Subject: Gripper for round parts, 600 a year

We build robot cells that load lathes, and we need a pneumatic two-jaw parallel gripper with fingers for round work. It picks up steel parts of 65 to 90 mm diameter, standing on end, and must centre them on the robot's axis. The heaviest weighs 13.5 kg. We would take 600 grippers a year.

Each jaw needs 25 mm of travel and 1,805 N of closing force at 6 bar. The parts are oily, so reckon with a friction of 0.1 and a safety of 2, also at our lowest pressure. Air comes at 4 to 6 bar, 6.5 at most, through G1/8 fittings. The jaws should close at 83 mm/s and open fully within 0.7 s, also at 4 bar. Some of our own finger sets hook under the part, so the two jaws together must bear an axial pull of 5,000 N.

Our valve panel shuts the air in when the supply fails. Even with no air left in the cylinder, our common 4.5 kg part must stay held, with the same friction and safety.

With the jaws open, the gripper must fit in 265 x 110 x 210 mm (jaw direction, width, height with fingers). It may weigh 10.5 kg. Our robot plate has four M10 screws on 130 x 70 mm and two 14 mm centring sleeves on a diagonal. Some cells hold the gripper by its side, with two M10 screws 130 mm apart. Our own fingers take two M12 screws, 40 mm apart, with 16 mm centring seats.

The controller must know shut, gripped and open. We stock M8 inductive switches and 4 mm round magnetic ones, and want to use either.

The cells are dry, with some dust. We expect 10 million cycles, with seals changed on the way and jaws replaced singly from stock. The price should stay below 1,500 dollars.

**Design reasoning**

## What the grip has to carry

I measure from the middle of the robot face, with z towards the fingers.

The heaviest part weighs 13.5 × 9.81 = 132 N. In a 120° prism, a total jaw force F holds F × 0.1 / sin 60°. A safety of 2 therefore needs 2 × 132 × 0.866 / 0.1 = 2,290 N at 4 bar. The rated 2 × 1,805 = 3,610 N at 6 bar is the harder demand.

With an empty cylinder, the 4.5 kg part needs 765 N. Something mechanical must supply that, and 4 bar must still open against it.

## One piston or two, and which way it pushes

| Choice | Alternative at the brief's limits | Why it loses |
|---|---|---|
| One piston and a wedge for both jaws | A cylinder for each jaw: about 2,000 N at 6 bar needs a 65 mm bore | It fits, but needs a rack and pinion to centre the part, and two sets of seals and springs |
| Oval piston, 76 mm across | Round, of the same area: 98 mm | At 110 mm width it leaves 5.9 mm of wall, less than the 7.5 mm cable channel in front |
| Slopes at 45° | 30° to the axis: more force, but 43 mm of piston stroke | Stroke and longer slopes add at least 33 mm: 221 mm high or more, against 210 |
| Three guide ribs a side | One rib a side | Flank pressure rises from 2.3 to 5.8 MPa |
| Plain slides | Ball rails | More bought precision parts, and balls dislike dust; the price decides |

At 45° the piston and the jaws both travel 25 mm.

## Thrust, springs and what reaches the fingers

The bore has 38 mm end radii, 40 mm between centres: π × 38² + 40 × 76 = 7,577 mm². Less the 24 mm rod, 6 bar closes with 0.6 × 7,124 = 4,274 N.

Six nested spring pairs add about 1,460 N shut and 2,670 N open. At 4 bar the piston opens with 0.4 × 7,577 = 3,030 N, so 360 N remains for friction at the end of travel. Springs that hold 13.5 kg alone would need about 3,640 N shut, and 4 bar could not open them.

At a friction of 0.1 the slope passes on 0.9 / 1.1 = 82%. The guides take more, and I reckon with 63% overall. That gives (4,274 + 1,460) × 0.63 / 2 = 1,806 N a jaw.

The outer spring, of 2.8 mm wire on a 21.2 mm mean diameter, carries 296 N when open. Its shear is 1.195 × 8 × 296 × 21.2 / (π × 2.8³) = 870 MPa. This calls for peened and preset valve-spring wire.

## Slides that pull as well as push

The wedge draws the jaws in to grip, so each slope is a T-slide in a slanted slot. Shut, slide and lip overlap by only 11.3 mm along the slope and 3.7 mm on each side: 2,867 × √2 / (2 × 3.7 × 11.3) = 48 MPa. Both pieces are therefore case-hardened and ground, with R1.5 roots.

If one finger alone touches the part, one slide bears double the pressure and the wedge is pushed aside. A 24 x 20 mm bush and a guide band on the piston take this side load. I estimate 15 to 20 MPa in the bush.

## Guides that let jaws be swapped

The finger force acts at z = 178 and the middle rib lies at 118.4, so it tilts the jaw with 1,805 × 59.6 = 108 N·m. Over 91.5 mm of jaw and 34 mm of total flank width this gives 6 × 108,000 / (34 × 91.5²) = 2.3 MPa, before the wedge's own pull. Each flank keeps about 0.02 mm of play after anodising. This is meant to let any jaw run in any housing, which saves pairing and lets the customer stock single jaws.

## Splitting the cylinder

The body parts at z = 58.5, so the bore can be cut and lapped from an open end. A dowel hole on the right sets the extension's place. A slot on the left sets only its angle, so scatter in the dowels' distance cannot jam it.

Four M6 screws hold the joint. The worst case is the piston on its floor with 6.5 bar above it: 0.65 × 8,244 = 5,359 N inside the joint groove's outer edge, less the rod, 1,460 N from the springs and the 5,000 N axial pull. Each screw carries 11,819 / 4 = 2,955 N, or 147 MPa on 20.1 mm². At class 8.8 they clamp with about 9,000 N each, so the joint stays shut.

## Air and switches

Port A opens, through a 4.5 mm passage across the joint. Port B closes, straight into the room above the piston. Plugged M5 ports can feed purge air to the open guide.

If the hose behind the valve panel bursts, the springs alone hold 1,690 × 0.63 × 0.1 / 0.866 = 123 N on a 65 mm part and 174 N on a 90 mm one, against 132 N, so the heaviest part could fall. Port B therefore carries a piloted check valve, which shuts the air in at the cylinder itself and has a hand release. It sits in the block's left end, under the overhang, beside the switch holder. A branch of port A's hose pilots it. The other M5 ports into the room above the piston bypass this valve, and stay plugged.

One of the piston's two magnets passes behind two slots for 4 mm switches. Steel cams under the jaws pass M8 switches with a 1.1 mm gap. Hoses, switches and cables are the customer's; the 4 mm switches' cables run down a channel in front.

## Pieces at 600 a year

Milling from block avoids casting tools for the large pieces. Only the small clamp repays a mould: four identical halves make 2,400 a year.

| Piece | Material | Process and what it asks |
|---|---|---|
| Housing | 7075-T6 | Milled, grooves broached, hard anodised; the guide runs through from end to end |
| Spring extension | 7075-T6 | Milled, hard anodised, bore lapped; R2 at the floor |
| Piston | 7075-T6 | Milled, hard anodised |
| Wedge hook, base jaws | 16MnCr5 | Milled, case-hardened, ground; reliefs between the ribs for the wheel |
| Prism fingers | 16MnCr5 | Milled, posts hardened, prism ground, blackened |
| Centring sleeves | 42CrMo4 | Turned, hardened, ground |
| Springs | Spring steel | Coiled, ends ground, peened, preset |
| Spring guides | 11SMnPb30 | Turned, zinc-plated |
| Switch cams | 11SMnPb30 | Milled, blackened |
| Cover | Stainless 304 | Laser-cut, countersunk |
| Sensor clamps | PA6-GF30 | Moulded, 1° draft |
| Switch stop | 6061-T6 | Turned, anodised |
| Name plate | PET | Laser-cut film |

Bush, guide strip, check valve, seals, magnets, dowels and screws are bought.

## Getting the wedge between the jaws

1. Press the bush and dowels into the housing, and fit the rod seal.
2. Slide in the jaws with their cams, and leave them 45 mm out.
3. Lower the wedge until it is 40 mm above its seat. Push the jaws 5 mm in over its toes, and about 5 mm further as it sinks with them. Then press it home; it draws the jaws in.
4. From below, add guides, springs and piston. The long M12 screw has 11 mm of thread engaged before the springs press, so no press is needed. It also lets the springs off safely at a seal change, once the check valve's hand release has emptied the room above the piston and port A's hose is vented.
5. Fit the joint seals and the extension, then cover, clamps, check valve, sleeves and fingers.

## Check against the brief

| Target | Verdict |
|---|---|
| 65 to 90 mm work, centred | Met: the prisms reach 57 to 100 mm, and one wedge moves both jaws |
| 25 mm a jaw | Met: 25 mm of piston stroke at 45° |
| 1,805 N a jaw at 6 bar | To be tested: 1,806 N calculated, with no reserve; if it falls short, the bore must grow |
| 13.5 kg, safety 2 at 4 bar | Met: 2.4; it holds down to 53% efficiency |
| 4.5 kg without air | Met: 5.4 kg; it holds down to 52% |
| 83 mm/s closing; opening in 0.7 s | To be tested: 42 mm/s opening gives 0.6 s; 4 bar is the critical case, with the check valve's drag; if 360 N is too little for it, the bore must grow, as weaker springs would cost grip |
| 5,000 N axial | Met: about 5 MPa on the ribs, with full grip and the pull 36 mm off the jaw's middle, or 3 × 5 × 6.7² / 5.3² = 24 MPa at the housing's rib roots, against over 350; 147 MPa in the joint screws, under their preload |
| 265 x 110 x 210 mm | Met: 247 x 100 x 188, from the check valve's end to the open right finger; the valve ends 77 + 50 = 127 mm from the middle, against 132.5. Its room of 50 mm length and 18 mm diameter is still to be checked with the type chosen |
| 10.5 kg | Met: 9.30 kg |
| Robot plate, side mounting, fingers, G1/8, both switch types | Met: M10 on 130 x 70 with 14 mm seats on a diagonal; side holes 130 apart; M12 40 apart with 16 mm seats; two G1/8 ports; M8 holders and 4.3 mm slots |
| Shut, gripped and open known | Met, with the switches or cams set to the part's size: two switches report two of the states, and neither signal at the end of a stroke means the third |
| Jaws replaced singly | To be tested: about 0.02 mm of play a flank must cover the errors of broaching, grinding and anodising, and their tolerances must be set to suit |
| Dust; 10 million cycles | To be tested, once the springs' 470 to 870 MPa (outer) and 500 to 880 MPa (inner) are checked against the wire's fatigue diagram |
| 1,500 dollars | Not costed; plain slides, unpaired jaws and milling without casting tools serve it; quotes are still to be got |

Trade-offs, and what they leave open:

- The guide is open to dust. If it wears, purge air must run.
- Air that the check valve shuts in leaks away in time. The heaviest part must be set down before that, as the springs alone can let it fall. That time must be measured, and the buyer asked how long he needs.
- The 6 mm cylinder floor has no plate behind it when the gripper is held by its side. At 6.5 bar its edge bears 0.5 × 0.65 × 76² / 6² = 52 MPa, a swing of ±26 against about 80 for hard-anodised 7075.
- Feet and joint face can both seat. If the feet touch first by 0.04 mm, the joint ring keeps (1.5 − 1.15 − 0.04) / 1.5 = 21% squeeze.
- The jaws' rib roots are square, which matters with long fingers. The longest finger must be worked out, or the roots rounded.
- The cam screw's hole leaves under 2 mm to the jaw's T-slot. It must be drilled shallower, or its end kept from hardening.

design.py (build123d, millimetres) builds the pieces and their assembly, and ends with product, the parts list, where each made piece names the folder of its shop programs. Its other words: bodies: what moves as one, the first standing still; joins: how the copies of a body hold; joints: a tree, each at 0 in the pose drawn; flexible: thin and springy; stops: copies that meet at the end of a range; couples: gears, screws, belts and cables; springs: their two ends; order: each copy with the way it comes from, and how far; show: about six seconds of the product at work; yearly: how many are made in a year; spec: the ratings, loads, sizes and flows of such a product; drives: what moves each axis; tools: tool points with their payload; tolerances: datums, sizes and fits that matter, by piece. Part 1 of 2:

FILE: design.py
"""Pneumatic two-jaw parallel gripper, size 200, closing springs, with a pair of prism fingers.

An oval piston pulls a wedge hook; its two slanted T-slides move the base jaws, which run on three ribs a side.
The large pieces have their origin in the middle of the mounting face, and are drawn shut.
"""
from collections import namedtuple
from math import atan2, cos, pi, radians, sin, sqrt, tan

from build123d import *


Thread = namedtuple("Thread", "d pitch core")
M2, M3, M4, M5 = Thread(2, 0.4, 1.6), Thread(3, 0.5, 2.5), Thread(4, 0.7, 3.3), Thread(5, 0.8, 4.2)
M6, M10, M12 = Thread(6, 1, 5), Thread(10, 1.5, 8.5), Thread(12, 1.75, 10.2)
G1_8 = Thread(9.728, 0.907, 8.8)  # ISO 228 pipe thread
Coil = namedtuple("Coil", "d wire coils free hand")
RUN_OUT = 3  # pitches of core hole beyond a blind thread
LEAD_IN, SMALL_LEAD_IN = 0.5, 0.3
EDGE, TOP_EDGE, SEAM_EDGE = 0.5, 0.4, 0.3
DRILL_POINT, SEAL_LEAD_IN_ANGLE = 140, 30

STROKE = 25  # each jaw

# Body
LENGTH, WIDTH, HEIGHT = 234, 100, 141
BLOCK_LENGTH = 154
BEAM_Z = 89.5
BEVEL, CORNER_CUT = 7, 14
FOOT_Z, JOINT_Z = 50, 58.5
TONGUE_LENGTH = 113
TONGUE_R, TONGUE_BLEND, TONGUE_PLAY = 44, 12, 0.15  # the raised part bulges round the bore
# Two ISO 2338 m6 dowels, pressed into the feet, locate the extension: the right one in an H7 hole, the left one in a slot.
# Both stand behind the middle, so it goes on one way only
DOWEL_XY = [(x * 70, 15) for x in (1, -1)]
DOWEL_D, DOWEL_LENGTH, DOWEL_PRESS, DOWEL_IN_FOOT, DOWEL_IN_EXTENSION = 6, 20, 0.02, 11, 10
DOWEL_DRILL, REAM_SPARE = 5.8, 1
DOWEL_SLOT_LENGTH, DOWEL_SLOT_PLAY = 7, 0.04  # the slot points at the other dowel, and takes up the scatter of their distance

# Multi-tooth guide
CHANNEL_WIDTH, CHANNEL_Z = 36, 104
RIB_COUNT, RIB_PITCH, RIB_TOP_Z = 3, 8.2, 126.6
RIB_ROOT, RIB_DEPTH, RIB_ANGLE = 6.6, 7, 15
RIB_ZS = [RIB_TOP_Z - i * RIB_PITCH for i in range(RIB_COUNT)]
FLANK_PLAY = 0.035
CAM_WAY_WIDTH, CAM_WAY_DEPTH = 12, 1.5

# Cylinder
OVAL_X = 20  # from the middle to the centre of each round end
BORE_R, BORE_FLOOR_Z, BORE_LEAD_IN = 38, 6, 0.6  # hard-anodised, then lapped to Ra 0.3
BORE_ROOT = 2  # the radius between bore and floor, which the air bends at every stroke
CAVITY_R, ROOF_Z = 37.5, 84
BOSS_D, BOSS_Z = 34, 61
ROD_D, ROD_PLAY, ROD_HOLE = 24, 0.05, 24.3
# The rod runs in an ISO 3547 bush, pressed into an H7 seat. One finger alone on the work pushes the wedge aside
# with up to 5,700 N: 17 MPa in the bush, and 3 MPa on the piston's guide band.
BUSH_D, BUSH_LENGTH, BUSH_Z, BUSH_PRESS = 27, 20, 69, 0.04
ROD_GROOVE_D, ROD_GROOVE_WIDTH, ROD_GROOVE_Z = 29, 4, 63
ROD_RING = (23.5, 3)
JOINT_GROOVE_R, JOINT_GROOVE_WIDTH, FACE_GROOVE_DEPTH, FACE_CORD = 40.35, 2.1, 1.15, 1.5

# Wedge hook
WEDGE_ANGLE = 45
PISTON_STROKE = round(STROKE / tan(radians(WEDGE_ANGLE)), 2)
WEDGE_Z, WEDGE_TOP_Z = 90, 112.5
WEDGE_LENGTH, WEDGE_TOP_LENGTH, WEDGE_WIDTH = 90, 50, 29
SLIDE_THICK, SLIDE_GROOVE, NECK_WIDTH = 8, 8, 15
SLIDE_PLAY, SIDE_PLAY = 0.03, 0.3
SLIDE_ROOT = 1.5  # the radius at the roots of the slides and of the jaws' lips, which carry the grip
SLIDE_CHAMFER, NECK_PLAY = SLIDE_ROOT, SLIDE_ROOT + SIDE_PLAY  # slide and lip stay clear of each other's root
TOE_LEAD_IN = 1.5  # across the slot; in thickness, the head's flat underside tapers each slide to a quarter
ROD_Z, ROD_THREAD_DEPTH = 25, 47
ROD_ROOT = 1  # the radius between rod and head, which stays above the bush
# The rod ends in a tang whose two flats clock the piston; it runs out in a radius, over which the rod seal slides
TANG_D, TANG_FLATS, TANG_LENGTH, TANG_RUN_OUT, TANG_PLAY = 23, 21, 4.5, 5, 0.06
POCKET_LENGTH, POCKET_WIDTH, POCKET_R, POCKET_Z = 98, 32, 6.5, 89.5

# Piston
PISTON_Z, PISTON_LAND_Z, PISTON_TOP_Z = 7, 32, 58
PISTON_PLAY, PISTON_BODY_R, PISTON_CHAMFER = 0.3, 36.5, 3
STOP_RIM_R, STOP_RIM_WIDTH, STOP_RIM_GAP = 33.5, 3, 16  # the piston lands close to the wall, where the floor is stiff
X_RING_CORD, SEAL_Z, SEAL_GROOVE_WIDTH, SEAL_GROOVE_R = 2.62, 14, 3.2, 35.65
BAND_WIDTH, BAND_THICK, BAND_GAP = 9.8, 1.5, 4  # a split band of guide strip keeps the lands off the bore
BAND_Z, BAND_GROOVE_WIDTH, BAND_PLAY = 20, 10, 0.08
BAND_GROOVE_R = BORE_R - BAND_PLAY - BAND_THICK
HUB_RECESS_D, HUB_Z = 35, BOSS_Z - PISTON_STROKE
TANG_SEAT_D, TANG_SEAT_DEPTH, TANG_SEAT_R = 23.8, 4, 4.5
SCREW_RING = (13, FACE_CORD)
PISTON_SCREW_Z, PISTON_SCREW_LENGTH = 19, 50  # it is 11 mm in its thread before the springs begin to press
M12_CLEAR, M12_COUNTERBORE = 13, 20
LUG_D, LUG_Y, LUG_TOP_Z, LUG_ROOM_D, LUG_ROOM_Z = 12, 30, 78, 14, 104
MAGNET_D, MAGNET_HEIGHT, MAGNET_SEAT_D = 8, 5, 8.2

# Closing springs: six nested pairs of opposite hands, of shot-peened and preset VDSiCr valve-spring wire
# Over the stroke their corrected shear runs from 470 to 870 MPa (outer) and from 500 to 880 MPa (inner).
SPRING_XY = [(x * 40.5, 0) for x in (1, -1)] + [(x * 24, y * 20.5) for x in (1, -1) for y in (1, -1)]
OUTER_SPRING = Coil(d=24, wire=2.8, coils=12, free=103, hand="right")
INNER_SPRING = Coil(d=17.5, wire=2, coils=17, free=107, hand="left")
SPRING_POCKET_D, SPRING_Z = 25, 10
SPRING_FITTED = ROOF_Z - SPRING_Z
GUIDE_D, GUIDE_BORE, GUIDE_LENGTH = 13, 9, 40
GUIDE_FLANGE_D, GUIDE_FLANGE, GUIDE_SEAT_D = 24, 1.5, 24.3

# Air: port A (in front) opens, port B (in the left end) closes
PORT_X, PORT_Z = 41.5, 72.5
PORT_THREAD_DEPTH, PORT_DEPTH = 10, 13  # 10 of full thread, for an ISO 1179 stud or a DIN 908 plug
PORT_B = (-BLOCK_LENGTH / 2, -23, 64.5)  # between the switch holder and a mounting hole
PORT_B_D, PORT_B_DEPTH, SPARE_B_DEPTH = 5, 31, 23  # on into the room above the piston
VALVE_D, VALVE_LENGTH, VALVE_STUD = 18, 50, 8  # the room kept for the check valve on port B
VALVE_ARM, VALVE_ARM_WIDTH, VALVE_ARM_AT = 25, 14, 16
PURGE_Z, PURGE_D = 119, 2.5
PURGE_DEPTH = (WIDTH - CHANNEL_WIDTH) / 2 - RIB_DEPTH + 2
PLUG_LENGTH, PLUG_SUNK, PLUG_THREAD_DEPTH = 5, 0.3, 6.5
PASSAGE_D, PASSAGE_Y, PASSAGE_Z, PASSAGE_TOP_Z = 4.5, 41, 8, 73.5
PASSAGE_RING = (PASSAGE_D, FACE_CORD)
A_PASSAGES = [(PORT_X, -PASSAGE_Y), (PORT_X, PASSAGE_Y)]
BASE_PORTS = [(PORT_X, -PASSAGE_Y), (-PORT_X, -PASSAGE_Y)]  # hose-free feed for A; the left one bypasses the check valve, and stays plugged
PASSAGES = A_PASSAGES + BASE_PORTS[1:]
UNDERCUT_D, UNDERCUT_WIDTH, UNDERCUT_Z, UNDERCUT_REACH = 22, 4, 7, 7.5  # joins passage A to the bore
PASSAGE_ANGLE = atan2(PASSAGE_Y, PORT_X - OVAL_X)
UNDERCUT_R = BORE_R + UNDERCUT_REACH - UNDERCUT_D / 2
UNDERCUTS = [(OVAL_X + UNDERCUT_R * cos(PASSAGE_ANGLE), y * UNDERCUT_R * sin(PASSAGE_ANGLE)) for y in (-1, 1)]

# Mounting: 130 x 70 for M8 from above or M10 from below; 130 for M10 from the side; seats for 14 mm centring sleeves
MOUNT_X, MOUNT_Y = 65, 35
MOUNT_XY = [(x * MOUNT_X, y * MOUNT_Y) for x, y in ((1, 1), (-1, -1), (1, -1), (-1, 1))]
MOUNT_COUNTERBORE, MOUNT_HEAD_Z, MOUNT_CLEAR, MOUNT_THREAD_DEPTH = 14.5, 70, 9, 24
SIDE_Z, SIDE_CLEAR, SIDE_COUNTERBORE, SIDE_HEAD_DEPTH = 85, 10.5, 17, 30
SEAT_D, SEAT_DEPTH = 14, 4.5
END_HOLE_Y, END_HOLE_Z, END_THREAD_DEPTH = 26, 101, 8
TIE_XY = [(x * 51.5, y * 39) for x in (1, -1) for y in (1, -1)]  # extension screws
TIE_LENGTH, TIE_CLEAR, TIE_COUNTERBORE, TIE_HEAD_Z, TIE_THREAD_DEPTH = 65, 6.6, 11, 6.3, 15

# Slots for 4 mm round magnetic switches, and their cable channel
SWITCH_WAY_WIDTH, SWITCH_WAY_R, SWITCH_WAY_DEPTH, SWITCH_WAY_TOP_Z = 11.5, 3, 3.5, 112
SWITCH_SLOT_D, SWITCH_SLOT_X, SWITCH_SLOT_Y, SWITCH_SLOT_TOP_Z = 4.3, 3, -45, 108.5
CABLE_WAY_DEPTH = 7.5  # a switch slides up it into its slot
STOP_D, STOP_LENGTH, STOP_Z, STOP_SCREW_AT, STOP_SCREW_LENGTH = 4.2, 15, 90, 3.5, 4

# Holders for M8 inductive switches under the overhangs
CLAMP_THICK, CLAMP_WIDTH, CLAMP_HEIGHT, CLAMP_R, CLAMP_DRAFT = 7, 30, 20, 2, 1
CLAMP_SCREW_Y, CLAMP_SCREW_Z, CLAMP_THREAD_DEPTH, CLAMP_SCREW_LENGTH = 9.5, 75, 11.5, 20
CLAMP_SCREW_X = CLAMP_SCREW_Z - (BEAM_Z - CLAMP_HEIGHT / 2)
CLAMP_CLEAR, CLAMP_COUNTERBORE, CLAMP_SEAT = 4.5, 7.4, 3
CLAMP_CORE, CLAMP_CORE_X, CLAMP_CORE_DEPTH, CLAMP_CORE_R = (7, 7), 4.5, 4.5, 1
SENSOR_D, SENSOR_SQUEEZE, SENSOR_HOLE = 8, 0.15, 8.5
SENSOR_X = BLOCK_LENGTH / 2 + CLAMP_THICK
SENSOR_STOP_Z, SENSOR_WINDOW = 101.7, 7  # a switch is pushed up to this shoulder, 1.1 under the cam's nose

# Base jaw
JAW_X0, JAW_X1 = 0.5, LENGTH / 2 - STROKE
JAW_WIDTH, JAW_RIB_WIDTH = 35.6, 49.4
JAW_Z, JAW_STEP_Z, JAW_TOP_Z, JAW_PAD_X = 104.5, 138, 143, 27
RIB_LEAD_IN = 4  # on the ribs' tips; their flanks have the usual lead-in
RELIEF_WIDTH = 2.5  # the gaps between the ribs are widened at the root for the grinding wheel
RELIEF_ZS = [z - RIB_PITCH / 2 for z in RIB_ZS[:-1]]
FINGER_HOLE_X, FINGER_HOLE_PITCH, JAW_THREAD_DEPTH, JAW_DRILLED = 38, 40, 20.5, 23.5
FINGER_HOLES = [FINGER_HOLE_X, FINGER_HOLE_X + FINGER_HOLE_PITCH]
SLEEVE_D, SLEEVE_BORE, SLEEVE_LENGTH, SLEEVE_PLAY = 16, 12.2, 8.6, 0.02  # centring sleeve 16, in H7 seats

# Switch cam in the jaw's underside
CAM_SLOT_X, CAM_SLOT_WIDTH, CAM_SLOT_Z, CAM_SLOT_R = 51, 20, 115.5, 3.5
CAM_LENGTH, CAM_PLAY, CAM_NOSE_WIDTH, CAM_NOSE, CAM_BLEND, CAM_CORNER = 8, 0.1, 8, 1.7, 3.5, 2
CAM_SCREW_Y, CAM_SCREW_Z, CAM_CLEAR, CAM_THREAD_DEPTH = 4, 110, 5.3, 16.5
# The spindle sets a cam, and the screw locks it against the spindle. Each cam reports 8 mm of the stroke: the right one
# (53 to 63) open or gripped between 13 and 25, the left one (68 to 78) shut or gripped between 0 and 16.
CAM_OPEN_X, CAM_SHUT_X = 53, 77
SPINDLE_LENGTH, SHORT_CAM_SCREW, LONG_CAM_SCREW = 35, 25, 40

# Cover over the wedge
COVER_LENGTH, COVER_WIDTH, COVER_THICK, COVER_R, COVER_PLAY = 52, 54, 2.5, 3.5, 0.2
COVER_XY = [(x * 19, y * 22) for x in (1, -1) for y in (1, -1)]
COVER_CLEAR, COVER_COUNTERSINK, COVER_THREAD_DEPTH, COVER_DRILLED, COVER_SCREW_LENGTH = 3.4, 6.72, 6.5, 7.5, 8  # ISO 10642 M3

# Prism finger
FINGER_X, FINGER_HEAD, FINGER_LENGTH, FINGER_WIDTH, FINGER_HEIGHT = 10.5, 34, 84, 79, 45
TAIL_WIDTH, TAIL_HEIGHT, TAIL_EDGE = 25, 25, 0.8
PRISM_ANGLE, PRISM_LAND, FINGER_ROOT = 120, 1, 1
FINGER_HEAD_DEPTH, FINGER_SCREW_LENGTH = 12.5, 30

# Name plate
PLATE_LENGTH, PLATE_HEIGHT, PLATE_THICK, PLATE_PLAY, PLATE_X, PLATE_Z = 44.5, 12.5, 0.5, 0.25, 41, 118.5

UP, DOWN, FRONT, REAR, RIGHT, LEFT = (0, 0, 1), (0, 0, -1), (0, -1, 0), (0, 1, 0), (1, 0, 0), (-1, 0, 0)
STANDING, HANGING = (Align.CENTER, Align.CENTER, Align.MIN), (Align.CENTER, Align.CENTER, Align.MAX)
# The outer face of the right slide: x runs down the slope, z stands square on it
SLOPE = Plane((WEDGE_TOP_LENGTH / 2, 0, WEDGE_TOP_Z), (sin(radians(WEDGE_ANGLE)), 0, -cos(radians(WEDGE_ANGLE))),
              (cos(radians(WEDGE_ANGLE)), 0, sin(radians(WEDGE_ANGLE))))
ACROSS_SLOPE = Plane(SLOPE.origin, REAR, SLOPE.x_dir)


def at_height(spots, z):
    return [(x, y, z) for x, y in spots]


def holes(spots, face, d, depth, lead_in=0.0):
    """Round holes at spots, into a face that looks the given way."""
    with Locations(*[Plane(spot, z_dir=face) for spot in spots]):
        Cylinder(d / 2, depth, align=HANGING, mode=Mode.SUBTRACT)
        if lead_in:
            Cone(d / 2, d / 2 + lead_in, lead_in, align=HANGING, mode=Mode.SUBTRACT)


def core_depth(thread, depth):
    return depth + RUN_OUT * thread.pitch


def tapped(spots, face, thread, depth, drilled=None, lead_in=SMALL_LEAD_IN):
    """Tapped holes: the thread at its major diameter, and the core hole beyond it."""
    holes(spots, face, thread.d, depth, lead_in)
    holes(spots, face, thread.core, drilled or core_depth(thread, depth))


def reamed(spots, face, d, depth, lead_in):
    """Blind dowel holes, and the drilled hole beyond the reamer."""
    holes(spots, face, d, depth, lead_in)
    holes(spots, face, DOWEL_DRILL, depth + REAM_SPARE)


def oval(r):
    """The cylinder's section, with round ends of radius r."""
    with BuildSketch() as sketch:
        SlotCenterToCenter(2 * OVAL_X, 2 * r)
    return sketch.sketch


def tongue_outline(play=0.0, past=10):
    """The extension's raised part, which fills the recess between the housing's feet."""
    with BuildSketch() as sketch:
        Rectangle(TONGUE_LENGTH - 2 * play, WIDTH + 2 * past)
        SlotCenterToCenter(2 * OVAL_X, 2 * (TONGUE_R - play))
        fillet([v for v in sketch.vertices() if abs(v.X) > OVAL_X and 1 < abs(v.Y) < TONGUE_R], TONGUE_BLEND + play)
    return sketch.sketch


def dowel_slot(wider=0.0):
    """The left dowel's slot, in the extension's step."""
    with BuildSketch(Plane.XY.offset(FOOT_Z)) as sketch:
        with Locations(DOWEL_XY[1]):
            SlotOverall(DOWEL_SLOT_LENGTH + 2 * wider, DOWEL_D + DOWEL_SLOT_PLAY + 2 * wider)
    return sketch.sketch


def beam_outline():
    x, y = LENGTH / 2, WIDTH / 2
    half = [(x - CORNER_CUT, -y), (x, BEVEL - y), (x, y - BEVEL), (x - CORNER_CUT, y)]
    return half + [(-x, -y) for x, y in half]


def flank_half(y, play=0.0):
    """Half the thickness of a rib at y from the middle."""
    return RIB_ROOT / 2 - (y - CHANNEL_WIDTH / 2) * tan(radians(RIB_ANGLE)) - play


def guide_section(root, tip, bottom, top, play=0.0):
    """The (y, z) corners of the channel, or of the jaw that runs in it."""
    side = [(root, bottom)]
    for z in reversed(RIB_ZS):
        side += [(root, z - flank_half(root, play)), (tip, z - flank_half(tip, play)),
                 (tip, z + flank_half(tip, play)), (root, z + flank_half(root, play))]
    side.append((root, top))
    return side + [(-y, z) for y, z in reversed(side)]


def channel_section():
    """The (y, z) corners of the channel with its grooves."""
    return guide_section(CHANNEL_WIDTH / 2, CHANNEL_WIDTH / 2 + RIB_DEPTH, CHANNEL_Z, HEIGHT)


def jaw_section():
    """The jaw's section, with the reliefs between its ribs."""
    with BuildSketch(Plane.YZ.offset(JAW_X0)) as section:
        Polygon(*guide_section(JAW_WIDTH / 2, JAW_RIB_WIDTH / 2, JAW_Z, JAW_STEP_Z, FLANK_PLAY), align=None)
        with Locations(*[(y * (JAW_WIDTH + RIB_DEPTH) / 2, z) for y in (1, -1) for z in RELIEF_ZS]):
            Rectangle(RIB_DEPTH, RELIEF_WIDTH, mode=Mode.SUBTRACT)
    return section.sketch


def flatted(d, across, corner=0.0):
    """A circle with two flats: the rod's tang, or its seat."""
    with BuildSketch() as sketch:
        Circle(d / 2)
        Rectangle(2 * d, across, mode=Mode.INTERSECT)
        if corner:
            fillet([v for v in sketch.vertices() if abs(v.Y) > 1], corner)
    return sketch.sketch


def prism_x(y):
    """Where the prism's slanted face lies at y from the middle."""
    return FINGER_X + (FINGER_WIDTH / 2 - PRISM_LAND - y) / tan(radians(PRISM_ANGLE / 2))


def wedge_outline():
    """The (x, z) corners of the wedge's head."""
    toe_z = WEDGE_TOP_Z - (WEDGE_LENGTH - WEDGE_TOP_LENGTH) / 2 / tan(radians(WEDGE_ANGLE))
    side = [(WEDGE_LENGTH / 2, WEDGE_Z), (WEDGE_LENGTH / 2, toe_z), (WEDGE_TOP_LENGTH / 2, WEDGE_TOP_Z)]
    return side + [(-x, z) for x, z in reversed(side)]


def wedge_plan():
    """The head seen from above, with the lead-ins of its toes."""
    with BuildSketch() as plan:
        Rectangle(WEDGE_LENGTH, WEDGE_WIDTH)
        chamfer(plan.vertices(), TOE_LEAD_IN)
    return plan.sketch


def make_housing():
    front, rear = -WIDTH / 2, WIDTH / 2
    with BuildPart() as housing:
        # Guide beam with cut corners and bevelled top edges, on the lower block
        with BuildSketch(Plane.XY.offset(BEAM_Z)):
            Polygon(*beam_outline(), align=None)
        extrude(amount=HEIGHT - BEAM_Z)
        with BuildSketch(Plane.YZ):
            Polygon((rear, HEIGHT - BEVEL), (rear, HEIGHT), (rear - BEVEL, HEIGHT), align=None)
            mirror(about=Plane.YZ)
        extrude(amount=LENGTH, both=True, mode=Mode.SUBTRACT)
        with Locations((0, 0, FOOT_Z)):
            Box(BLOCK_LENGTH, WIDTH, BEAM_Z - FOOT_Z, align=STANDING)
        extrude(tongue_outline(), JOINT_Z, mode=Mode.SUBTRACT)

        # Channel with three grooves a side and a lead-in at each mouth, the cams' way, the wedge's pocket and the cover's recess
        with BuildSketch(Plane.YZ):
            Polygon(*channel_section(), align=None)
        extrude(amount=LENGTH, both=True, mode=Mode.SUBTRACT)
        mouths = housing.edges().filter_by(lambda edge: abs(edge.center().X) > JAW_X1 and edge.center().Z > BEAM_Z + 1)
        chamfer(mouths.filter_by(lambda edge: abs(edge.center().Y) < CHANNEL_WIDTH / 2 + RIB_DEPTH + 1), LEAD_IN)
        with Locations((0, 0, CHANNEL_Z)):
            Box(LENGTH, CAM_WAY_WIDTH, CAM_WAY_DEPTH, align=HANGING, mode=Mode.SUBTRACT)
        with BuildSketch(Plane.XY.offset(POCKET_Z)):
            RectangleRounded(POCKET_LENGTH, POCKET_WIDTH, POCKET_R)
        extrude(amount=CHANNEL_Z - POCKET_Z, mode=Mode.SUBTRACT)
        with BuildSketch(Plane.XY.offset(HEIGHT)):
            RectangleRounded(COVER_LENGTH + 2 * COVER_PLAY, COVER_WIDTH + 2 * COVER_PLAY, COVER_R + COVER_PLAY)
        extrude(amount=-COVER_THICK, mode=Mode.SUBTRACT)
        tapped(at_height(COVER_XY, HEIGHT - COVER_THICK), UP, M3, COVER_THREAD_DEPTH, COVER_DRILLED)

        # Upper room of the cylinder: rod boss with bush seat and seal groove, spring seats and rooms for the magnet lugs
        extrude(oval(CAVITY_R), ROOF_Z, mode=Mode.SUBTRACT)
        extrude(Pos(Z=JOINT_Z) * oval(CAVITY_R + LEAD_IN), LEAD_IN, taper=45, mode=Mode.SUBTRACT)
        with Locations((0, 0, BOSS_Z)):
            Cylinder(BOSS_D / 2, ROOF_Z - BOSS_Z, align=STANDING)
        holes([(0, 0, BOSS_Z)], DOWN, ROD_HOLE, POCKET_Z - BOSS_Z, LEAD_IN)
        holes([(0, 0, POCKET_Z)], UP, BUSH_D, POCKET_Z - BUSH_Z, LEAD_IN)
        holes([(0, 0, ROD_GROOVE_Z)], DOWN, ROD_GROOVE_D, ROD_GROOVE_WIDTH)
        holes(at_height(SPRING_XY, ROOF_Z), DOWN, GUIDE_SEAT_D, GUIDE_FLANGE)
        holes([(0, y * LUG_Y, ROOF_Z) for y in (1, -1)], DOWN, LUG_ROOM_D, LUG_ROOM_Z - ROOF_Z)

        # Joint face: O-ring groove, air passages with their O-ring seats, threads and dowel holes for the extension
        with BuildSketch(Plane.XY.offset(JOINT_Z)):
            SlotCenterToCenter(2 * OVAL_X, 2 * JOINT_GROOVE_R + JOINT_GROOVE_WIDTH)
            SlotCenterToCenter(2 * OVAL_X, 2 * JOINT_GROOVE_R - JOINT_GROOVE_WIDTH, mode=Mode.SUBTRACT)
        extrude(amount=FACE_GROOVE_DEPTH, mode=Mode.SUBTRACT)
        holes(at_height(PASSAGES, JOINT_Z), DOWN, PASSAGE_D, PASSAGE_TOP_Z - JOINT_Z)
        holes(at_height(PASSAGES, JOINT_Z), DOWN, PASSAGE_RING[0] + 2 * FACE_CORD, FACE_GROOVE_DEPTH)
        tapped(at_height(TIE_XY, JOINT_Z), DOWN, M6, TIE_THREAD_DEPTH)
        reamed(at_height(DOWEL_XY, FOOT_Z), DOWN, DOWEL_D - DOWEL_PRESS, DOWEL_IN_FOOT, SMALL_LEAD_IN)

        # Air ports G1/8 in front (A) and in the left end (B), spare ports M5, and the purge ports into the guide
        tapped([(PORT_X, front, PORT_Z)], FRONT, G1_8, PORT_THREAD_DEPTH, PORT_DEPTH)
        tapped([PORT_B], LEFT, G1_8, PORT_THREAD_DEPTH, PORT_DEPTH)
        holes([PORT_B], LEFT, PORT_B_D, PORT_B_DEPTH)
        tapped([(PORT_X, rear, PORT_Z)], REAR, M5, PLUG_THREAD_DEPTH, PORT_DEPTH)
        for y, face in ((front, FRONT), (rear, REAR)):
            tapped([(-PORT_X, y, PORT_Z)], face, M5, PLUG_THREAD_DEPTH, SPARE_B_DEPTH)
            tapped([(0, y, PURGE_Z)], face, M5, PLUG_THREAD_DEPTH)
            holes([(0, y, PURGE_Z)], face, PURGE_D, PURGE_DEPTH)

        # Mounting holes through the rails and across the block
        holes(at_height(MOUNT_XY, HEIGHT), UP, MOUNT_COUNTERBORE, HEIGHT - MOUNT_HEAD_Z, SMALL_LEAD_IN)
        holes(at_height(MOUNT_XY, FOOT_Z), DOWN, MOUNT_CLEAR, MOUNT_HEAD_Z - FOOT_Z, LEAD_IN)
        holes([(x * MOUNT_X, front, SIDE_Z) for x in (1, -1)], FRONT, SIDE_CLEAR, WIDTH)
        holes([(x * MOUNT_X, front, SIDE_Z) for x in (1, -1)], FRONT, SIDE_COUNTERBORE, SIDE_HEAD_DEPTH, SMALL_LEAD_IN)
        holes([(x * MOUNT_X, rear, SIDE_Z) for x in (1, -1)], REAR, SEAT_D, SEAT_DEPTH, SMALL_LEAD_IN)

        # Switch slots in their recess, the name plate's recess, and the holes of the ends
        with BuildSketch(Plane.XZ.offset(rear)):
            with Locations((0, SWITCH_WAY_TOP_Z)):
                RectangleRounded(SWITCH_WAY_WIDTH, SWITCH_WAY_TOP_Z - FOOT_Z, SWITCH_WAY_R, align=(Align.CENTER, Align.MAX))
        extrude(amount=-SWITCH_WAY_DEPTH, mode=Mode.SUBTRACT)
        with Locations(*[(x * SWITCH_SLOT_X, SWITCH_SLOT_Y, SWITCH_SLOT_TOP_Z) for x in (1, -1)]):
            Cylinder(SWITCH_SLOT_D / 2, SWITCH_SLOT_TOP_Z - JOINT_Z, align=HANGING, mode=Mode.SUBTRACT)
            Cone(SWITCH_SLOT_D / 2, 0, SWITCH_SLOT_D / 2 / tan(radians(DRILL_POINT / 2)), align=STANDING, mode=Mode.SUBTRACT)
        with BuildSketch(Plane.XZ.offset(rear)):
            with Locations((PLATE_X, PLATE_Z)):
                SlotOverall(PLATE_LENGTH + 2 * PLATE_PLAY, PLATE_HEIGHT + 2 * PLATE_PLAY)
        extrude(amount=-PLATE_THICK, mode=Mode.SUBTRACT)
        for x, face in ((1, RIGHT), (-1, LEFT)):
            holes([(x * SENSOR_X, 0, BEAM_Z)], DOWN, SENSOR_HOLE, SENSOR_STOP_Z - BEAM_Z)
            holes([(x * SENSOR_X, 0, BEAM_Z)], DOWN, SENSOR_WINDOW, CHANNEL_Z - BEAM_Z)
            tapped([(x * LENGTH / 2, y * END_HOLE_Y, END_HOLE_Z) for y in (1, -1)], face, M4, END_THREAD_DEPTH, lead_in=0)
            tapped([(x * BLOCK_LENGTH / 2, y * CLAMP_SCREW_Y, CLAMP_SCREW_Z) for y in (1, -1)], face, M4, CLAMP_THREAD_DEPTH, lead_in=0)
    return housing.part


def make_extension():
    with BuildPart() as extension:
        extrude(tongue_outline(TONGUE_PLAY), JOINT_Z)
        chamfer(extension.edges().group_by(Axis.Z)[-1], LEAD_IN)
        Box(BLOCK_LENGTH, WIDTH, FOOT_Z, align=STANDING)
        with BuildPart(mode=Mode.INTERSECT) as outline:
            Box(BLOCK_LENGTH, WIDTH, JOINT_Z, align=STANDING)
            chamfer(outline.edges().group_by(Axis.Z)[-1], SEAM_EDGE)
            chamfer(outline.edges().group_by(Axis.Z)[0], EDGE)

        # The piston's bore, with a radius at its floor and a 30 degree lead-in for its seal
        extrude(Pos(Z=BORE_FLOOR_Z) * oval(BORE_R), JOINT_Z, mode=Mode.SUBTRACT)
        fillet(extension.edges(Select.LAST).group_by(Axis.Z)[0], BORE_ROOT)
        extrude(Pos(Z=JOINT_Z) * oval(BORE_R + BORE_LEAD_IN), -BORE_LEAD_IN / tan(radians(SEAL_LEAD_IN_ANGLE)),
                taper=SEAL_LEAD_IN_ANGLE, mode=Mode.SUBTRACT)

        # Air passages down to the undercuts and to the base ports
        holes(at_height(PASSAGES, JOINT_Z), UP, PASSAGE_D, JOINT_Z - PASSAGE_Z)
        holes(at_height(UNDERCUTS, UNDERCUT_Z), DOWN, UNDERCUT_D, UNDERCUT_WIDTH)
        tapped(at_height(BASE_PORTS, 0), DOWN, M5, PLUG_THREAD_DEPTH, UNDERCUT_Z + UNDERCUT_WIDTH)

        # Dowels and screws to the housing, and the mounting face
        reamed(at_height(DOWEL_XY[:1], FOOT_Z), UP, DOWEL_D, DOWEL_IN_EXTENSION, LEAD_IN)
        holes(at_height(DOWEL_XY[1:], FOOT_Z), UP, DOWEL_DRILL, DOWEL_IN_EXTENSION + REAM_SPARE)
        extrude(dowel_slot(), -DOWEL_IN_EXTENSION, mode=Mode.SUBTRACT)
        extrude(dowel_slot(LEAD_IN), -LEAD_IN, taper=45, mode=Mode.SUBTRACT)
        holes(at_height(TIE_XY, 0), DOWN, TIE_CLEAR, JOINT_Z)
        holes(at_height(TIE_XY, 0), DOWN, TIE_COUNTERBORE, TIE_HEAD_Z)
        tapped(at_height(MOUNT_XY, 0), DOWN, M10, MOUNT_THREAD_DEPTH, FOOT_Z)
        holes(at_height(MOUNT_XY[:2], 0), DOWN, SEAT_D, SEAT_DEPTH, SMALL_LEAD_IN)

        # Channel for the switches' cables
        with BuildSketch():
            with Locations((0, -WIDTH / 2)):
                RectangleRounded(SWITCH_WAY_WIDTH, 2 * CABLE_WAY_DEPTH, SWITCH_WAY_R)
        extrude(amount=JOINT_Z, mode=Mode.SUBTRACT)
    return extension.part


def make_piston():
    with BuildPart() as piston:
        extrude(Pos(Z=PISTON_Z) * oval(BORE_R - PISTON_PLAY), PISTON_LAND_Z - PISTON_Z)
        chamfer(piston.faces().sort_by(Axis.Z)[0].edges(), PISTON_CHAMFER)
        extrude(Pos(Z=PISTON_LAND_Z) * oval(PISTON_BODY_R), PISTON_TOP_Z - PISTON_LAND_Z)

        # Grooves for the X-ring and the guide band
        for z, r, width in ((SEAL_Z, SEAL_GROOVE_R, SEAL_GROOVE_WIDTH), (BAND_Z, BAND_GROOVE_R, BAND_GROOVE_WIDTH)):
            with BuildSketch(Plane.XY.offset(z)):
                SlotCenterToCenter(2 * OVAL_X, 2 * BORE_R)
                SlotCenterToCenter(2 * OVAL_X, 2 * r, mode=Mode.SUBTRACT)
            extrude(amount=width, mode=Mode.SUBTRACT)

        # The rim that stops on the floor, with a gap for the air at each end, and the lugs that carry the magnets
        with BuildSketch(Plane.XY.offset(BORE_FLOOR_Z)):
            SlotCenterToCenter(2 * OVAL_X, 2 * STOP_RIM_R)
            SlotCenterToCenter(2 * OVAL_X, 2 * (STOP_RIM_R - STOP_RIM_WIDTH), mode=Mode.SUBTRACT)
            Rectangle(BLOCK_LENGTH, STOP_RIM_GAP, mode=Mode.SUBTRACT)
        extrude(amount=PISTON_Z - BORE_FLOOR_Z)
        with Locations(*[(0, y * LUG_Y, PISTON_TOP_Z) for y in (1, -1)]):
            Cylinder(LUG_D / 2, LUG_TOP_Z - PISTON_TOP_Z, align=STANDING)
        chamfer(piston.edges().group_by(Axis.Z)[-1], LEAD_IN)
        holes([(0, y * LUG_Y, LUG_TOP_Z) for y in (1, -1)], UP, MAGNET_SEAT_D, MAGNET_HEIGHT, SMALL_LEAD_IN)

        # Spring pockets, and the hub with the rod's seat: round above, and flatted for the tang below
        holes(at_height(SPRING_XY, PISTON_TOP_Z), UP, SPRING_POCKET_D, PISTON_TOP_Z - SPRING_Z, SMALL_LEAD_IN)
        holes([(0, 0, PISTON_TOP_Z)], UP, HUB_RECESS_D, PISTON_TOP_Z - HUB_Z, SMALL_LEAD_IN)
        holes([(0, 0, HUB_Z)], UP, ROD_D, HUB_Z - ROD_Z - TANG_SEAT_DEPTH, LEAD_IN)
        extrude(Pos(Z=ROD_Z) * flatted(TANG_SEAT_D, TANG_FLATS, TANG_SEAT_R), TANG_SEAT_DEPTH, mode=Mode.SUBTRACT)
        holes([(0, 0, ROD_Z)], UP, SCREW_RING[0] + 2 * FACE_CORD, FACE_GROOVE_DEPTH)
        holes([(0, 0, PISTON_Z)], DOWN, M12_CLEAR, ROD_Z - PISTON_Z)
        holes([(0, 0, PISTON_Z)], DOWN, M12_COUNTERBORE, PISTON_SCREW_Z - PISTON_Z, LEAD_IN)
    return piston.part


def make_wedge():
    with BuildPart() as wedge:
        with BuildSketch(Plane.XZ):
            Polygon(*wedge_outline(), align=None)
        extrude(amount=WEDGE_WIDTH / 2, both=True)
        extrude(wedge_plan(), WEDGE_TOP_Z, mode=Mode.INTERSECT)

        # A groove on either side of each slope makes the two T-slides, with round roots and chamfered edges
        neck, side, under, core = NECK_WIDTH / 2, WEDGE_WIDTH / 2, -SLIDE_THICK, -SLIDE_THICK - SLIDE_GROOVE
        for turn in (0, 180):
            with BuildSketch(Rot(Z=turn) * ACROSS_SLOPE.location) as grooves:
                Polygon((neck, under), (neck, core), (side, core), (side, under + SLIDE_CHAMFER), (side - SLIDE_CHAMFER, under), align=None)
                fillet(grooves.vertices().group_by(Axis.X)[0], SLIDE_ROOT)
                mirror(about=Plane.YZ)
            extrude(amount=WEDGE_LENGTH / 2, both=True, mode=Mode.SUBTRACT)

        # The rod, with a round root, cut down at its end to the tang
        with Locations((0, 0, ROD_Z)):
            Cylinder((ROD_D - ROD_PLAY) / 2, WEDGE_Z - ROD_Z, align=STANDING)
        fillet(wedge.edges(Select.LAST).group_by(Axis.Z)[-1], ROD_ROOT)
        with BuildSketch(Plane.XZ):
            with Locations((TANG_D / 2, ROD_Z + TANG_LENGTH + TANG_RUN_OUT)):
                RectangleRounded(3 * TANG_RUN_OUT, ROD_D, TANG_RUN_OUT, align=(Align.MIN, Align.MAX))
        revolve(axis=Axis.Z, mode=Mode.SUBTRACT)
        with BuildSketch(Plane.YZ):
            with Locations(((TANG_FLATS - TANG_PLAY) / 2, ROD_Z + TANG_LENGTH + TANG_RUN_OUT)):
                RectangleRounded(3 * TANG_RUN_OUT, ROD_D, TANG_RUN_OUT, align=(Align.MIN, Align.MAX))
            mirror(about=Plane.YZ)
        extrude(amount=ROD_D, both=True, mode=Mode.SUBTRACT)
        chamfer(wedge.faces().sort_by(Axis.Z)[0].edges(), LEAD_IN)
        tapped([(0, 0, ROD_Z)], DOWN, M12, ROD_THREAD_DEPTH)
    return wedge.part


def make_jaw():
    with BuildPart() as jaw:
        # The ribbed body, whose inner end leads into the grooves, and the raised pad
        extrude(jaw_section(), JAW_X1 - JAW_X0, dir=RIGHT)
        chamfer(jaw.faces().sort_by(Axis.X)[0].edges(), LEAD_IN)
        with Locations((JAW_PAD_X, 0, JAW_STEP_Z)):
            Box(JAW_X1 - JAW_PAD_X, JAW_WIDTH, JAW_TOP_Z - JAW_STEP_Z, align=(Align.MIN, Align.CENTER, Align.MIN))
        chamfer(jaw.edges().group_by(Axis.Z)[-1], EDGE)
        with BuildSketch(Plane.XY.offset(JAW_Z)):
            tip = JAW_RIB_WIDTH / 2
            Polygon((JAW_X0, tip - RIB_LEAD_IN), (JAW_X0 + RIB_LEAD_IN, tip), (JAW_X0, tip), align=None)
            mirror(about=Plane.XZ)
        extrude(amount=JAW_TOP_Z - JAW_Z, mode=Mode.SUBTRACT)

        # Slanted T-slot: room for the slide, round at the roots of the two lips, the gap between them, and room for the wedge's core
        wide, lip_end = WEDGE_WIDTH + 2 * SIDE_PLAY, SLIDE_THICK + SLIDE_GROOVE - SIDE_PLAY
        with BuildSketch(ACROSS_SLOPE) as room:
            with Locations((0, -SLIDE_THICK / 2)):
                Rectangle(wide, SLIDE_THICK + 2 * SLIDE_PLAY)
            fillet(room.vertices().group_by(Axis.Y)[0], SLIDE_ROOT)
        extrude(amount=WEDGE_LENGTH / 2, both=True, mode=Mode.SUBTRACT)
        with Locations(SLOPE.offset(SLIDE_PLAY)):
            Box(WEDGE_LENGTH, NECK_WIDTH + 2 * NECK_PLAY, WEDGE_WIDTH, align=HANGING, mode=Mode.SUBTRACT)
        with Locations(SLOPE.offset(-lip_end)):
            Box(WEDGE_LENGTH, wide, WEDGE_WIDTH, align=HANGING, mode=Mode.SUBTRACT)

        # Finger face: two M12 with seats for the centring sleeves
        tapped([(x, 0, JAW_TOP_Z) for x in FINGER_HOLES], UP, M12, JAW_THREAD_DEPTH, JAW_DRILLED)
        holes([(x, 0, JAW_TOP_Z) for x in FINGER_HOLES], UP, SLEEVE_D, SLEEVE_LENGTH / 2, LEAD_IN)

        # Slot for the switch cam, and the thread for its clamp screw
        with BuildSketch(Plane.XY.offset(JAW_Z)):
            with Locations((JAW_X1, 0)):
                RectangleRounded(2 * (JAW_X1 - CAM_SLOT_X), CAM_SLOT_WIDTH, CAM_SLOT_R)
        extrude(amount=CAM_SLOT_Z - JAW_Z, mode=Mode.SUBTRACT)
        tapped([(CAM_SLOT_X, -CAM_SCREW_Y, CAM_SCREW_Z)], RIGHT, M5, CAM_THREAD_DEPTH, lead_in=0)
    return jaw.part


def make_finger():
    shoulder, deck_z = FINGER_X + FINGER_HEAD, JAW_TOP_Z + TAIL_HEIGHT
    with BuildPart() as finger:
        # The head, with the prism and the way for the screw's head cut across it
        with BuildSketch(Plane.XY.offset(JAW_TOP_Z)) as head:
            with Locations((FINGER_X, 0)):
                Rectangle(FINGER_HEAD, FINGER_WIDTH, align=(Align.MIN, Align.CENTER))
            chamfer(head.vertices(), EDGE)
        extrude(amount=FINGER_HEIGHT)
        with BuildPart(mode=Mode.SUBTRACT) as prism:
            with BuildSketch(Plane.XY.offset(deck_z)):
                mouth, inner = FINGER_WIDTH / 2 + TAIL_WIDTH, TAIL_WIDTH / 2
                side = [(prism_x(mouth), mouth), (prism_x(inner), inner), (shoulder + TAIL_WIDTH, inner)]
                Polygon(*[(x, -y) for x, y in side], *reversed(side), align=None)
            extrude(amount=FINGER_HEIGHT)
            fillet(prism.edges().group_by(Axis.Z)[0], FINGER_ROOT)
        chamfer(finger.edges().group_by(Axis.Z)[-1], TOP_EDGE)

        # The tail, which lies on the jaw
        with BuildSketch(Plane.YZ.offset(shoulder)) as tail:
            with Locations((0, JAW_TOP_Z)):
                Rectangle(TAIL_WIDTH, TAIL_HEIGHT, align=(Align.CENTER, Align.MIN))
            chamfer(tail.vertices().group_by(Axis.Y)[-1], EDGE)
        extrude(amount=FINGER_LENGTH - FINGER_HEAD)
        chamfer(finger.faces().sort_by(Axis.X)[-1].edges(), TAIL_EDGE)
        with BuildSketch(Plane.XY.offset(JAW_TOP_Z)):
            with Locations((shoulder, 0)):
                Rectangle(FINGER_ROOT, TAIL_WIDTH + 2 * FINGER_ROOT, align=(Align.MIN, Align.CENTER))
            with Locations(*[(shoulder + FINGER_ROOT, y * (TAIL_WIDTH / 2 + FINGER_ROOT)) for y in (1, -1)]):
                Circle(FINGER_ROOT, mode=Mode.SUBTRACT)
        extrude(amount=TAIL_HEIGHT - EDGE)

        holes([(x, 0, deck_z) for x in FINGER_HOLES], UP, M12_CLEAR, TAIL_HEIGHT)
        holes([(x, 0, deck_z) for x in FINGER_HOLES], UP, M12_COUNTERBORE, FINGER_HEAD_DEPTH)
        holes([(x, 0, JAW_TOP_Z) for x in FINGER_HOLES], DOWN, SLEEVE_D, SEAT_DEPTH, LEAD_IN)
    return finger.part


def make_cover():
    with BuildPart() as cover:
        with BuildSketch():
            RectangleRounded(COVER_LENGTH, COVER_WIDTH, COVER_R)
        extrude(amount=COVER_THICK)
        holes(at_height(COVER_XY, COVER_THICK), UP, COVER_CLEAR, COVER_THICK, (COVER_COUNTERSINK - COVER_CLEAR) / 2)
    return cover.part


def make_spring(coil=OUTER_SPRING):
    with BuildPart() as spring:
        Cylinder(coil.d / 2, SPRING_FITTED, align=STANDING)
        Cylinder(coil.d / 2 - coil.wire, SPRING_FITTED, align=STANDING, mode=Mode.SUBTRACT)
    return spring.part


def make_inner_spring():
    return make_spring(INNER_SPRING)


def make_spring_guide():
    """The origin lies in the face on which the springs bear."""
    with BuildPart() as guide:
        Cylinder(GUIDE_D / 2, GUIDE_LENGTH, align=HANGING)
        chamfer(guide.edges().filter_by(GeomType.CIRCLE).sort_by(Axis.Z)[0], 2 * LEAD_IN)
        Cylinder(GUIDE_FLANGE_D / 2, GUIDE_FLANGE, align=STANDING)
        chamfer(guide.edges().group_by(Axis.Z)[-1], SMALL_LEAD_IN)
        holes([(0, 0, GUIDE_FLANGE)], UP, GUIDE_BORE, GUIDE_FLANGE + GUIDE_LENGTH)
    return guide.part


def make_sleeve():
    with BuildPart() as sleeve:
        Cylinder((SLEEVE_D - SLEEVE_PLAY) / 2, SLEEVE_LENGTH, align=STANDING)
        chamfer(sleeve.edges().filter_by(GeomType.CIRCLE), LEAD_IN)
        holes([(0, 0, SLEEVE_LENGTH)], UP, SLEEVE_BORE, SLEEVE_LENGTH)
    return sleeve.part


def cam_section():
    """The cam's section, about the line between its two screws; the nose runs in the channel's floor."""
    low, high = JAW_Z - CAM_SCREW_Z, CAM_SLOT_Z - CAM_PLAY - CAM_SCREW_Z
    wide, nose = CAM_SLOT_WIDTH / 2 - CAM_PLAY, CAM_NOSE_WIDTH / 2
    side = [(nose, low - CAM_NOSE), (nose + CAM_NOSE, low), (wide, low), (wide, high - LEAD_IN), (wide - LEAD_IN, high)]
    with BuildSketch(Plane.YZ) as section:
        Polygon(*side, *[(-y, z) for y, z in reversed(side)], align=None)
        fillet(section.vertices().group_by(Axis.Y)[1].sort_by_distance((0, 0))[:2], CAM_BLEND)
    return section.sketch


def make_cam():
    with BuildPart() as cam:
        extrude(cam_section(), CAM_LENGTH)
        # Chamfers let it go further into the slot's round corners
        with BuildSketch():
            wide = CAM_SLOT_WIDTH / 2 - CAM_PLAY
            Polygon((0, wide - CAM_CORNER), (CAM_CORNER, wide), (0, wide), align=None)
            mirror(about=Plane.XZ)
        extrude(amount=CAM_SLOT_WIDTH, both=True, mode=Mode.SUBTRACT)
        holes([(CAM_LENGTH, -CAM_SCREW_Y, 0)], RIGHT, CAM_CLEAR, CAM_LENGTH)
        holes([(CAM_LENGTH, CAM_SCREW_Y, 0)], RIGHT, M5.d, CAM_LENGTH, SMALL_LEAD_IN)
    return cam.part


def make_sensor_clamp():
    """One half of a holder; z = 0 is the face that meets the other half, and the switch lies along x."""
    with BuildPart() as clamp:
        with BuildSketch():
            RectangleRounded(CLAMP_HEIGHT, CLAMP_WIDTH, CLAMP_R)
        extrude(amount=CLAMP_THICK, taper=CLAMP_DRAFT)
        with Locations((0, 0, -SENSOR_SQUEEZE)):
            Cylinder(SENSOR_D / 2, 2 * CLAMP_HEIGHT, rotation=(0, 90, 0), mode=Mode.SUBTRACT)
        with BuildSketch():
            with Locations(*[(CLAMP_CORE_X, y * CLAMP_SCREW_Y) for y in (1, -1)]):
                RectangleRounded(*CLAMP_CORE, CLAMP_CORE_R)
        extrude(amount=CLAMP_CORE_DEPTH, taper=CLAMP_DRAFT, mode=Mode.SUBTRACT)
        fillet(clamp.edges().filter_by_position(Axis.Z, CLAMP_CORE_DEPTH - 0.01, CLAMP_CORE_DEPTH + 0.01), CLAMP_CORE_R / 2)
        with BuildSketch(Plane.XY.offset(CLAMP_SEAT)):
            with Locations(*[(CLAMP_SCREW_X, y * CLAMP_SCREW_Y) for y in (1, -1)]):
                Circle(CLAMP_COUNTERBORE / 2)
        extrude(amount=CLAMP_THICK, taper=-CLAMP_DRAFT, mode=Mode.SUBTRACT)
        holes([(CLAMP_SCREW_X, y * CLAMP_SCREW_Y, 0) for y in (1, -1)], DOWN, CLAMP_CLEAR, CLAMP_SEAT)
    return clamp.part


def make_switch_stop():
    with BuildPart() as stop:
        Cylinder(STOP_D / 2, STOP_LENGTH, align=STANDING)
        chamfer(stop.edges().filter_by(GeomType.CIRCLE), SMALL_LEAD_IN)
        holes([(0, -STOP_D / 2, STOP_SCREW_AT)], FRONT, M2.d, STOP_D)
    return stop.part


def make_name_plate():
    with BuildPart() as plate:
        with BuildSketch():
            SlotOverall(PLATE_LENGTH, PLATE_HEIGHT)
        extrude(amount=PLATE_THICK)
    return plate.part


# Bought pieces

def socket(top, key, depth):
    """A screw's hexagon socket."""
    with BuildSketch(Plane.XY.offset(top)) as hexagon:
        RegularPolygon(key / 2, 6, major_radius=False)
    extrude(hexagon.sketch, -depth, mode=Mode.SUBTRACT)


def make_cap_screw(d, length):
    """ISO 4762."""
    head, key = {4: (7, 3), 5: (8.5, 4), 6: (10, 5), 12: (18, 10)}[d]
    with BuildPart() as screw:
        Cylinder(head / 2, d, align=STANDING)
        Cylinder(d / 2, length, align=HANGING)
        chamfer(screw.edges().filter_by(GeomType.CIRCLE).sort_by(Axis.Z)[-1], 0.09 * d)
        chamfer(screw.edges().filter_by(GeomType.CIRCLE).sort_by(Axis.Z)[0], min(0.12 * d, 0.6))
        socket(d, key, 0.55 * d)
    return screw.part


def make_countersunk_screw(length):
    """ISO 10642 M3."""
    with BuildPart() as screw:
        Cylinder(M3.d / 2, length, align=HANGING)
        chamfer(screw.edges().filter_by(GeomType.CIRCLE).sort_by(Axis.Z)[0], 0.3)
        Cone(M3.d / 2, COVER_COUNTERSINK / 2, (COVER_COUNTERSINK - M3.d) / 2, align=HANGING)
        socket(0, 2, 1.3)
    return screw.part


def make_set_screw(d, length):
    """ISO 4026."""
    with BuildPart() as screw:
        Cylinder(d / 2, length, align=HANGING)
        chamfer(screw.edges().filter_by(GeomType.CIRCLE).sort_by(Axis.Z)[0], 0.12 * d)
        socket(0, {2: 0.9, 5: 2.5}[d], 0.39 * length)
    return screw.part

def make_o_ring(bore, cord):
    with BuildPart() as ring:
        Torus((bore + cord) / 2, cord / 2)
    return ring.part


def make_joint_ring():
    """A round O-ring, as it lies in the oval groove."""
    with BuildPart() as ring:
        with BuildSketch(Plane.YZ):
            with Locations((JOINT_GROOVE_R, 0)):
                Circle(FACE_CORD / 2)
        sweep(path=oval(JOINT_GROOVE_R).wire())
    return ring.part


def make_x_ring():
    """AS568-154 X-ring, as it lies in the piston's groove."""
    lobe = X_RING_CORD / 5
    middle = (BORE_R + SEAL_GROOVE_R) / 2
    with BuildPart() as ring:
        with BuildSketch(Plane.YZ):
            with Locations((middle, 0)):
                Rectangle(X_RING_CORD - 1.2 * lobe, X_RING_CORD - 1.2 * lobe)
                with GridLocations(X_RING_CORD - 2 * lobe, X_RING_CORD - 2 * lobe, 2, 2):
                    Circle(lobe)
        sweep(path=oval(middle).wire())
    return ring.part


def make_guide_band():
    """A length of guide strip, as it lies in the piston's groove; the air passes through its gap."""
    with BuildPart() as band:
        with BuildSketch():
            SlotCenterToCenter(2 * OVAL_X, 2 * (BAND_GROOVE_R + BAND_THICK))
            SlotCenterToCenter(2 * OVAL_X, 2 * BAND_GROOVE_R, mode=Mode.SUBTRACT)
            Rectangle(BAND_GAP, WIDTH, align=(Align.CENTER, Align.MIN), mode=Mode.SUBTRACT)
        extrude(amount=BAND_WIDTH)
    return band.part


def make_bush():
    """ISO 3547 wrapped bush; its bore is drawn as pressed in."""
    with BuildPart() as bush:
        Cylinder((BUSH_D + BUSH_PRESS) / 2, BUSH_LENGTH, align=STANDING)
        holes([(0, 0, BUSH_LENGTH)], UP, ROD_D, BUSH_LENGTH)
        chamfer(bush.edges().filter_by(GeomType.CIRCLE), SMALL_LEAD_IN)
    return bush.part


def make_dowel():
    """ISO 2338."""
    with BuildPart() as dowel:
        Cylinder(DOWEL_D / 2, DOWEL_LENGTH, align=STANDING)
        chamfer(dowel.edges().filter_by(GeomType.CIRCLE), 0.1 * DOWEL_D)
    return dowel.part


def make_magnet():
    with BuildPart() as magnet:
        Cylinder(MAGNET_D / 2, MAGNET_HEIGHT, align=STANDING)
        chamfer(magnet.edges().filter_by(GeomType.CIRCLE), 0.15)
    return magnet.part


def make_check_valve():
    """The room of a G1/8 piloted check valve; z runs out of the port, and the arm for the hose points along x."""
    with BuildPart() as valve:
        Cylinder(VALVE_D / 2, VALVE_LENGTH, align=STANDING)
        chamfer(valve.edges().group_by(Axis.Z)[-1], EDGE)
        Cylinder(G1_8.d / 2, VALVE_STUD, align=HANGING)
        with Locations((0, 0, VALVE_ARM_AT)):
            Box(VALVE_ARM, VALVE_ARM_WIDTH, VALVE_ARM_WIDTH, align=(Align.MIN, Align.CENTER, Align.CENTER))
        holes([(0, 0, -VALVE_STUD)], DOWN, PORT_B_D, 2 * VALVE_STUD)
    return valve.part


def facing(spot, way):
    """The place of a screw at spot whose head looks that way."""
    return Plane(spot, z_dir=way).location


if __name__ == "__main__":
    housing, extension, piston, wedge = make_housing(), make_extension(), make_piston(), make_wedge()
    jaw, finger, sleeve, cam, cover = make_jaw(), make_finger(), make_sleeve(), make_cam(), make_cover()
    spring, inner_spring, guide, clamp = make_spring(), make_inner_spring(), make_spring_guide(), make_sensor_clamp()
    stop, plate, magnet, dowel = make_switch_stop(), make_name_plate(), make_magnet(), make_dowel()
    finger_screw, piston_screw = make_cap_screw(M12.d, FINGER_SCREW_LENGTH), make_cap_screw(M12.d, PISTON_SCREW_LENGTH)
    tie_screw, clamp_screw = make_cap_screw(M6.d, TIE_LENGTH), make_cap_screw(M4.d, CLAMP_SCREW_LENGTH)
    short_screw, long_screw = make_cap_screw(M5.d, SHORT_CAM_SCREW), make_cap_screw(M5.d, LONG_CAM_SCREW)
    plug, spindle = make_set_screw(M5.d, PLUG_LENGTH), make_set_screw(M5.d, SPINDLE_LENGTH)
    cover_screw, stop_screw = make_countersunk_screw(COVER_SCREW_LENGTH), make_set_screw(M2.d, STOP_SCREW_LENGTH)
    passage_ring = make_o_ring(*PASSAGE_RING)

    sides = right, left = Rot(Z=0), Rot(Z=180)
    plug_y = WIDTH / 2 - PLUG_SUNK
    plugs = [facing((0, -plug_y, PURGE_Z), FRONT), facing((0, plug_y, PURGE_Z), REAR),
             *[facing((x * PORT_X, plug_y, PORT_Z), REAR) for x in (1, -1)],
             *[facing(spot, DOWN) for spot in at_height(BASE_PORTS, PLUG_SUNK)],
             facing((-PORT_X, -plug_y, PORT_Z), FRONT)]
    halves = [Plane((SENSOR_X, 0, BEAM_Z - CLAMP_HEIGHT / 2), UP, way).location for way in (LEFT, RIGHT)]
    face_ring_z = JOINT_Z + FACE_GROOVE_DEPTH / 2
    stop_y = SWITCH_SLOT_Y - (SWITCH_SLOT_D - STOP_D) * 0.7  # its screw presses it against the slot's lips
    stop_tip_y = SWITCH_SLOT_Y + sqrt((SWITCH_SLOT_D / 2) ** 2 - (0.38 * M2.d) ** 2)

    assembly = Compound(children=[
        Pos() * housing,  # Housing-1
        Pos() * extension,  # Spring extension-1
        Pos() * piston,  # Piston-1
        Pos() * wedge,  # Wedge hook-1
        *[side * jaw for side in sides],  # Base jaw
        *[side * finger for side in sides],  # Prism finger
        *[side * Pos(x, 0, JAW_TOP_Z - SLEEVE_LENGTH / 2) * sleeve for side in sides for x in FINGER_HOLES],  # Centring sleeve
        *[side * Pos(x, 0, JAW_TOP_Z + TAIL_HEIGHT - FINGER_HEAD_DEPTH) * finger_screw for side in sides for x in FINGER_HOLES],  # Finger screw
        Pos(Z=HEIGHT - COVER_THICK) * cover,  # Cover-1
        *[Pos(x, y, HEIGHT) * cover_screw for x, y in COVER_XY],  # Cover screw
        *[Pos(x, y, SPRING_Z) * spring for x, y in SPRING_XY],  # Spring
        *[Pos(x, y, SPRING_Z) * inner_spring for x, y in SPRING_XY],  # Inner spring
        *[Pos(x, y, ROOF_Z) * guide for x, y in SPRING_XY],  # Spring guide
        facing((0, 0, PISTON_SCREW_Z), DOWN) * piston_screw,  # Piston screw-1
        *[facing(spot, DOWN) * tie_screw for spot in at_height(TIE_XY, TIE_HEAD_Z)],  # Extension screw
        *[Pos(x, y, FOOT_Z + DOWEL_IN_FOOT - DOWEL_LENGTH) * dowel for x, y in DOWEL_XY],  # Dowel
        Pos(Z=BUSH_Z) * make_bush(),  # Rod bush-1
        Pos(Z=BAND_Z + (BAND_GROOVE_WIDTH - BAND_WIDTH) / 2) * make_guide_band(),  # Guide band-1
        *[Pos(0, y * LUG_Y, LUG_TOP_Z - MAGNET_HEIGHT) * magnet for y in (1, -1)],  # Magnet
        Pos(Z=SEAL_Z + SEAL_GROOVE_WIDTH / 2) * make_x_ring(),  # Piston seal-1
        Pos(Z=ROD_GROOVE_Z + ROD_GROOVE_WIDTH / 2) * make_o_ring(*ROD_RING),  # Rod seal-1
        Pos(Z=ROD_Z - FACE_GROOVE_DEPTH / 2) * make_o_ring(*SCREW_RING),  # Screw seal-1
        Pos(Z=face_ring_z) * make_joint_ring(),  # Joint seal-1
        *[Pos(x, y, face_ring_z) * passage_ring for x, y in PASSAGES],  # Passage seal
        *[place * plug for place in plugs],  # Plug
        Plane(PORT_B, DOWN, LEFT).location * make_check_valve(),  # Check valve-1
        right * Pos(CAM_OPEN_X, 0, CAM_SCREW_Z) * cam,  # Switch cam-1
        left * Pos(CAM_SHUT_X, 0, CAM_SCREW_Z) * cam,  # Switch cam-2
        *[side * facing((CAM_SLOT_X + SPINDLE_LENGTH, CAM_SCREW_Y, CAM_SCREW_Z), RIGHT) * spindle for side in sides],  # Cam spindle
        right * facing((CAM_OPEN_X + CAM_LENGTH, -CAM_SCREW_Y, CAM_SCREW_Z), RIGHT) * short_screw,  # Short cam screw-1
        left * facing((CAM_SHUT_X + CAM_LENGTH, -CAM_SCREW_Y, CAM_SCREW_Z), RIGHT) * long_screw,  # Long cam screw-1
        *[side * half * clamp for side in sides for half in halves],  # Sensor clamp
        *[side * facing((SENSOR_X + CLAMP_SEAT, y * CLAMP_SCREW_Y, CLAMP_SCREW_Z), RIGHT) * clamp_screw for side in sides for y in (1, -1)],  # Clamp screw
        Pos(SWITCH_SLOT_X, stop_y, STOP_Z) * stop,  # Switch stop-1
        facing((SWITCH_SLOT_X, stop_tip_y - STOP_SCREW_LENGTH, STOP_Z + STOP_SCREW_AT), FRONT) * stop_screw,  # Stop screw-1
        Plane((PLATE_X, PLATE_THICK - WIDTH / 2, PLATE_Z), RIGHT, FRONT).location * plate,  # Name plate-1
    ])


def copies(name, *numbers):
    return [f"{name}-{n}" for n in numbers]


def put(names, way, travel, **more):
    return {"put": [names] if isinstance(names, str) else names, "from": way, "travel": travel, **more}


# Forces at 6 bar, in N. The springs give 1,460 shut and 2,670 open, so 4 bar (3,030) still opens the jaws.
# Wedge and guides pass on about 63%: 3,610 at the fingers with air, and 920 without.
BAR, TOP_BAR = 6, 6.5
JAW_FORCE, AXIAL_LOAD = 1805, 5000
GRIP_Y, GRIP_Z = (TAIL_WIDTH + FINGER_WIDTH) / 4, JAW_TOP_Z + (TAIL_HEIGHT + FINGER_HEIGHT) / 2
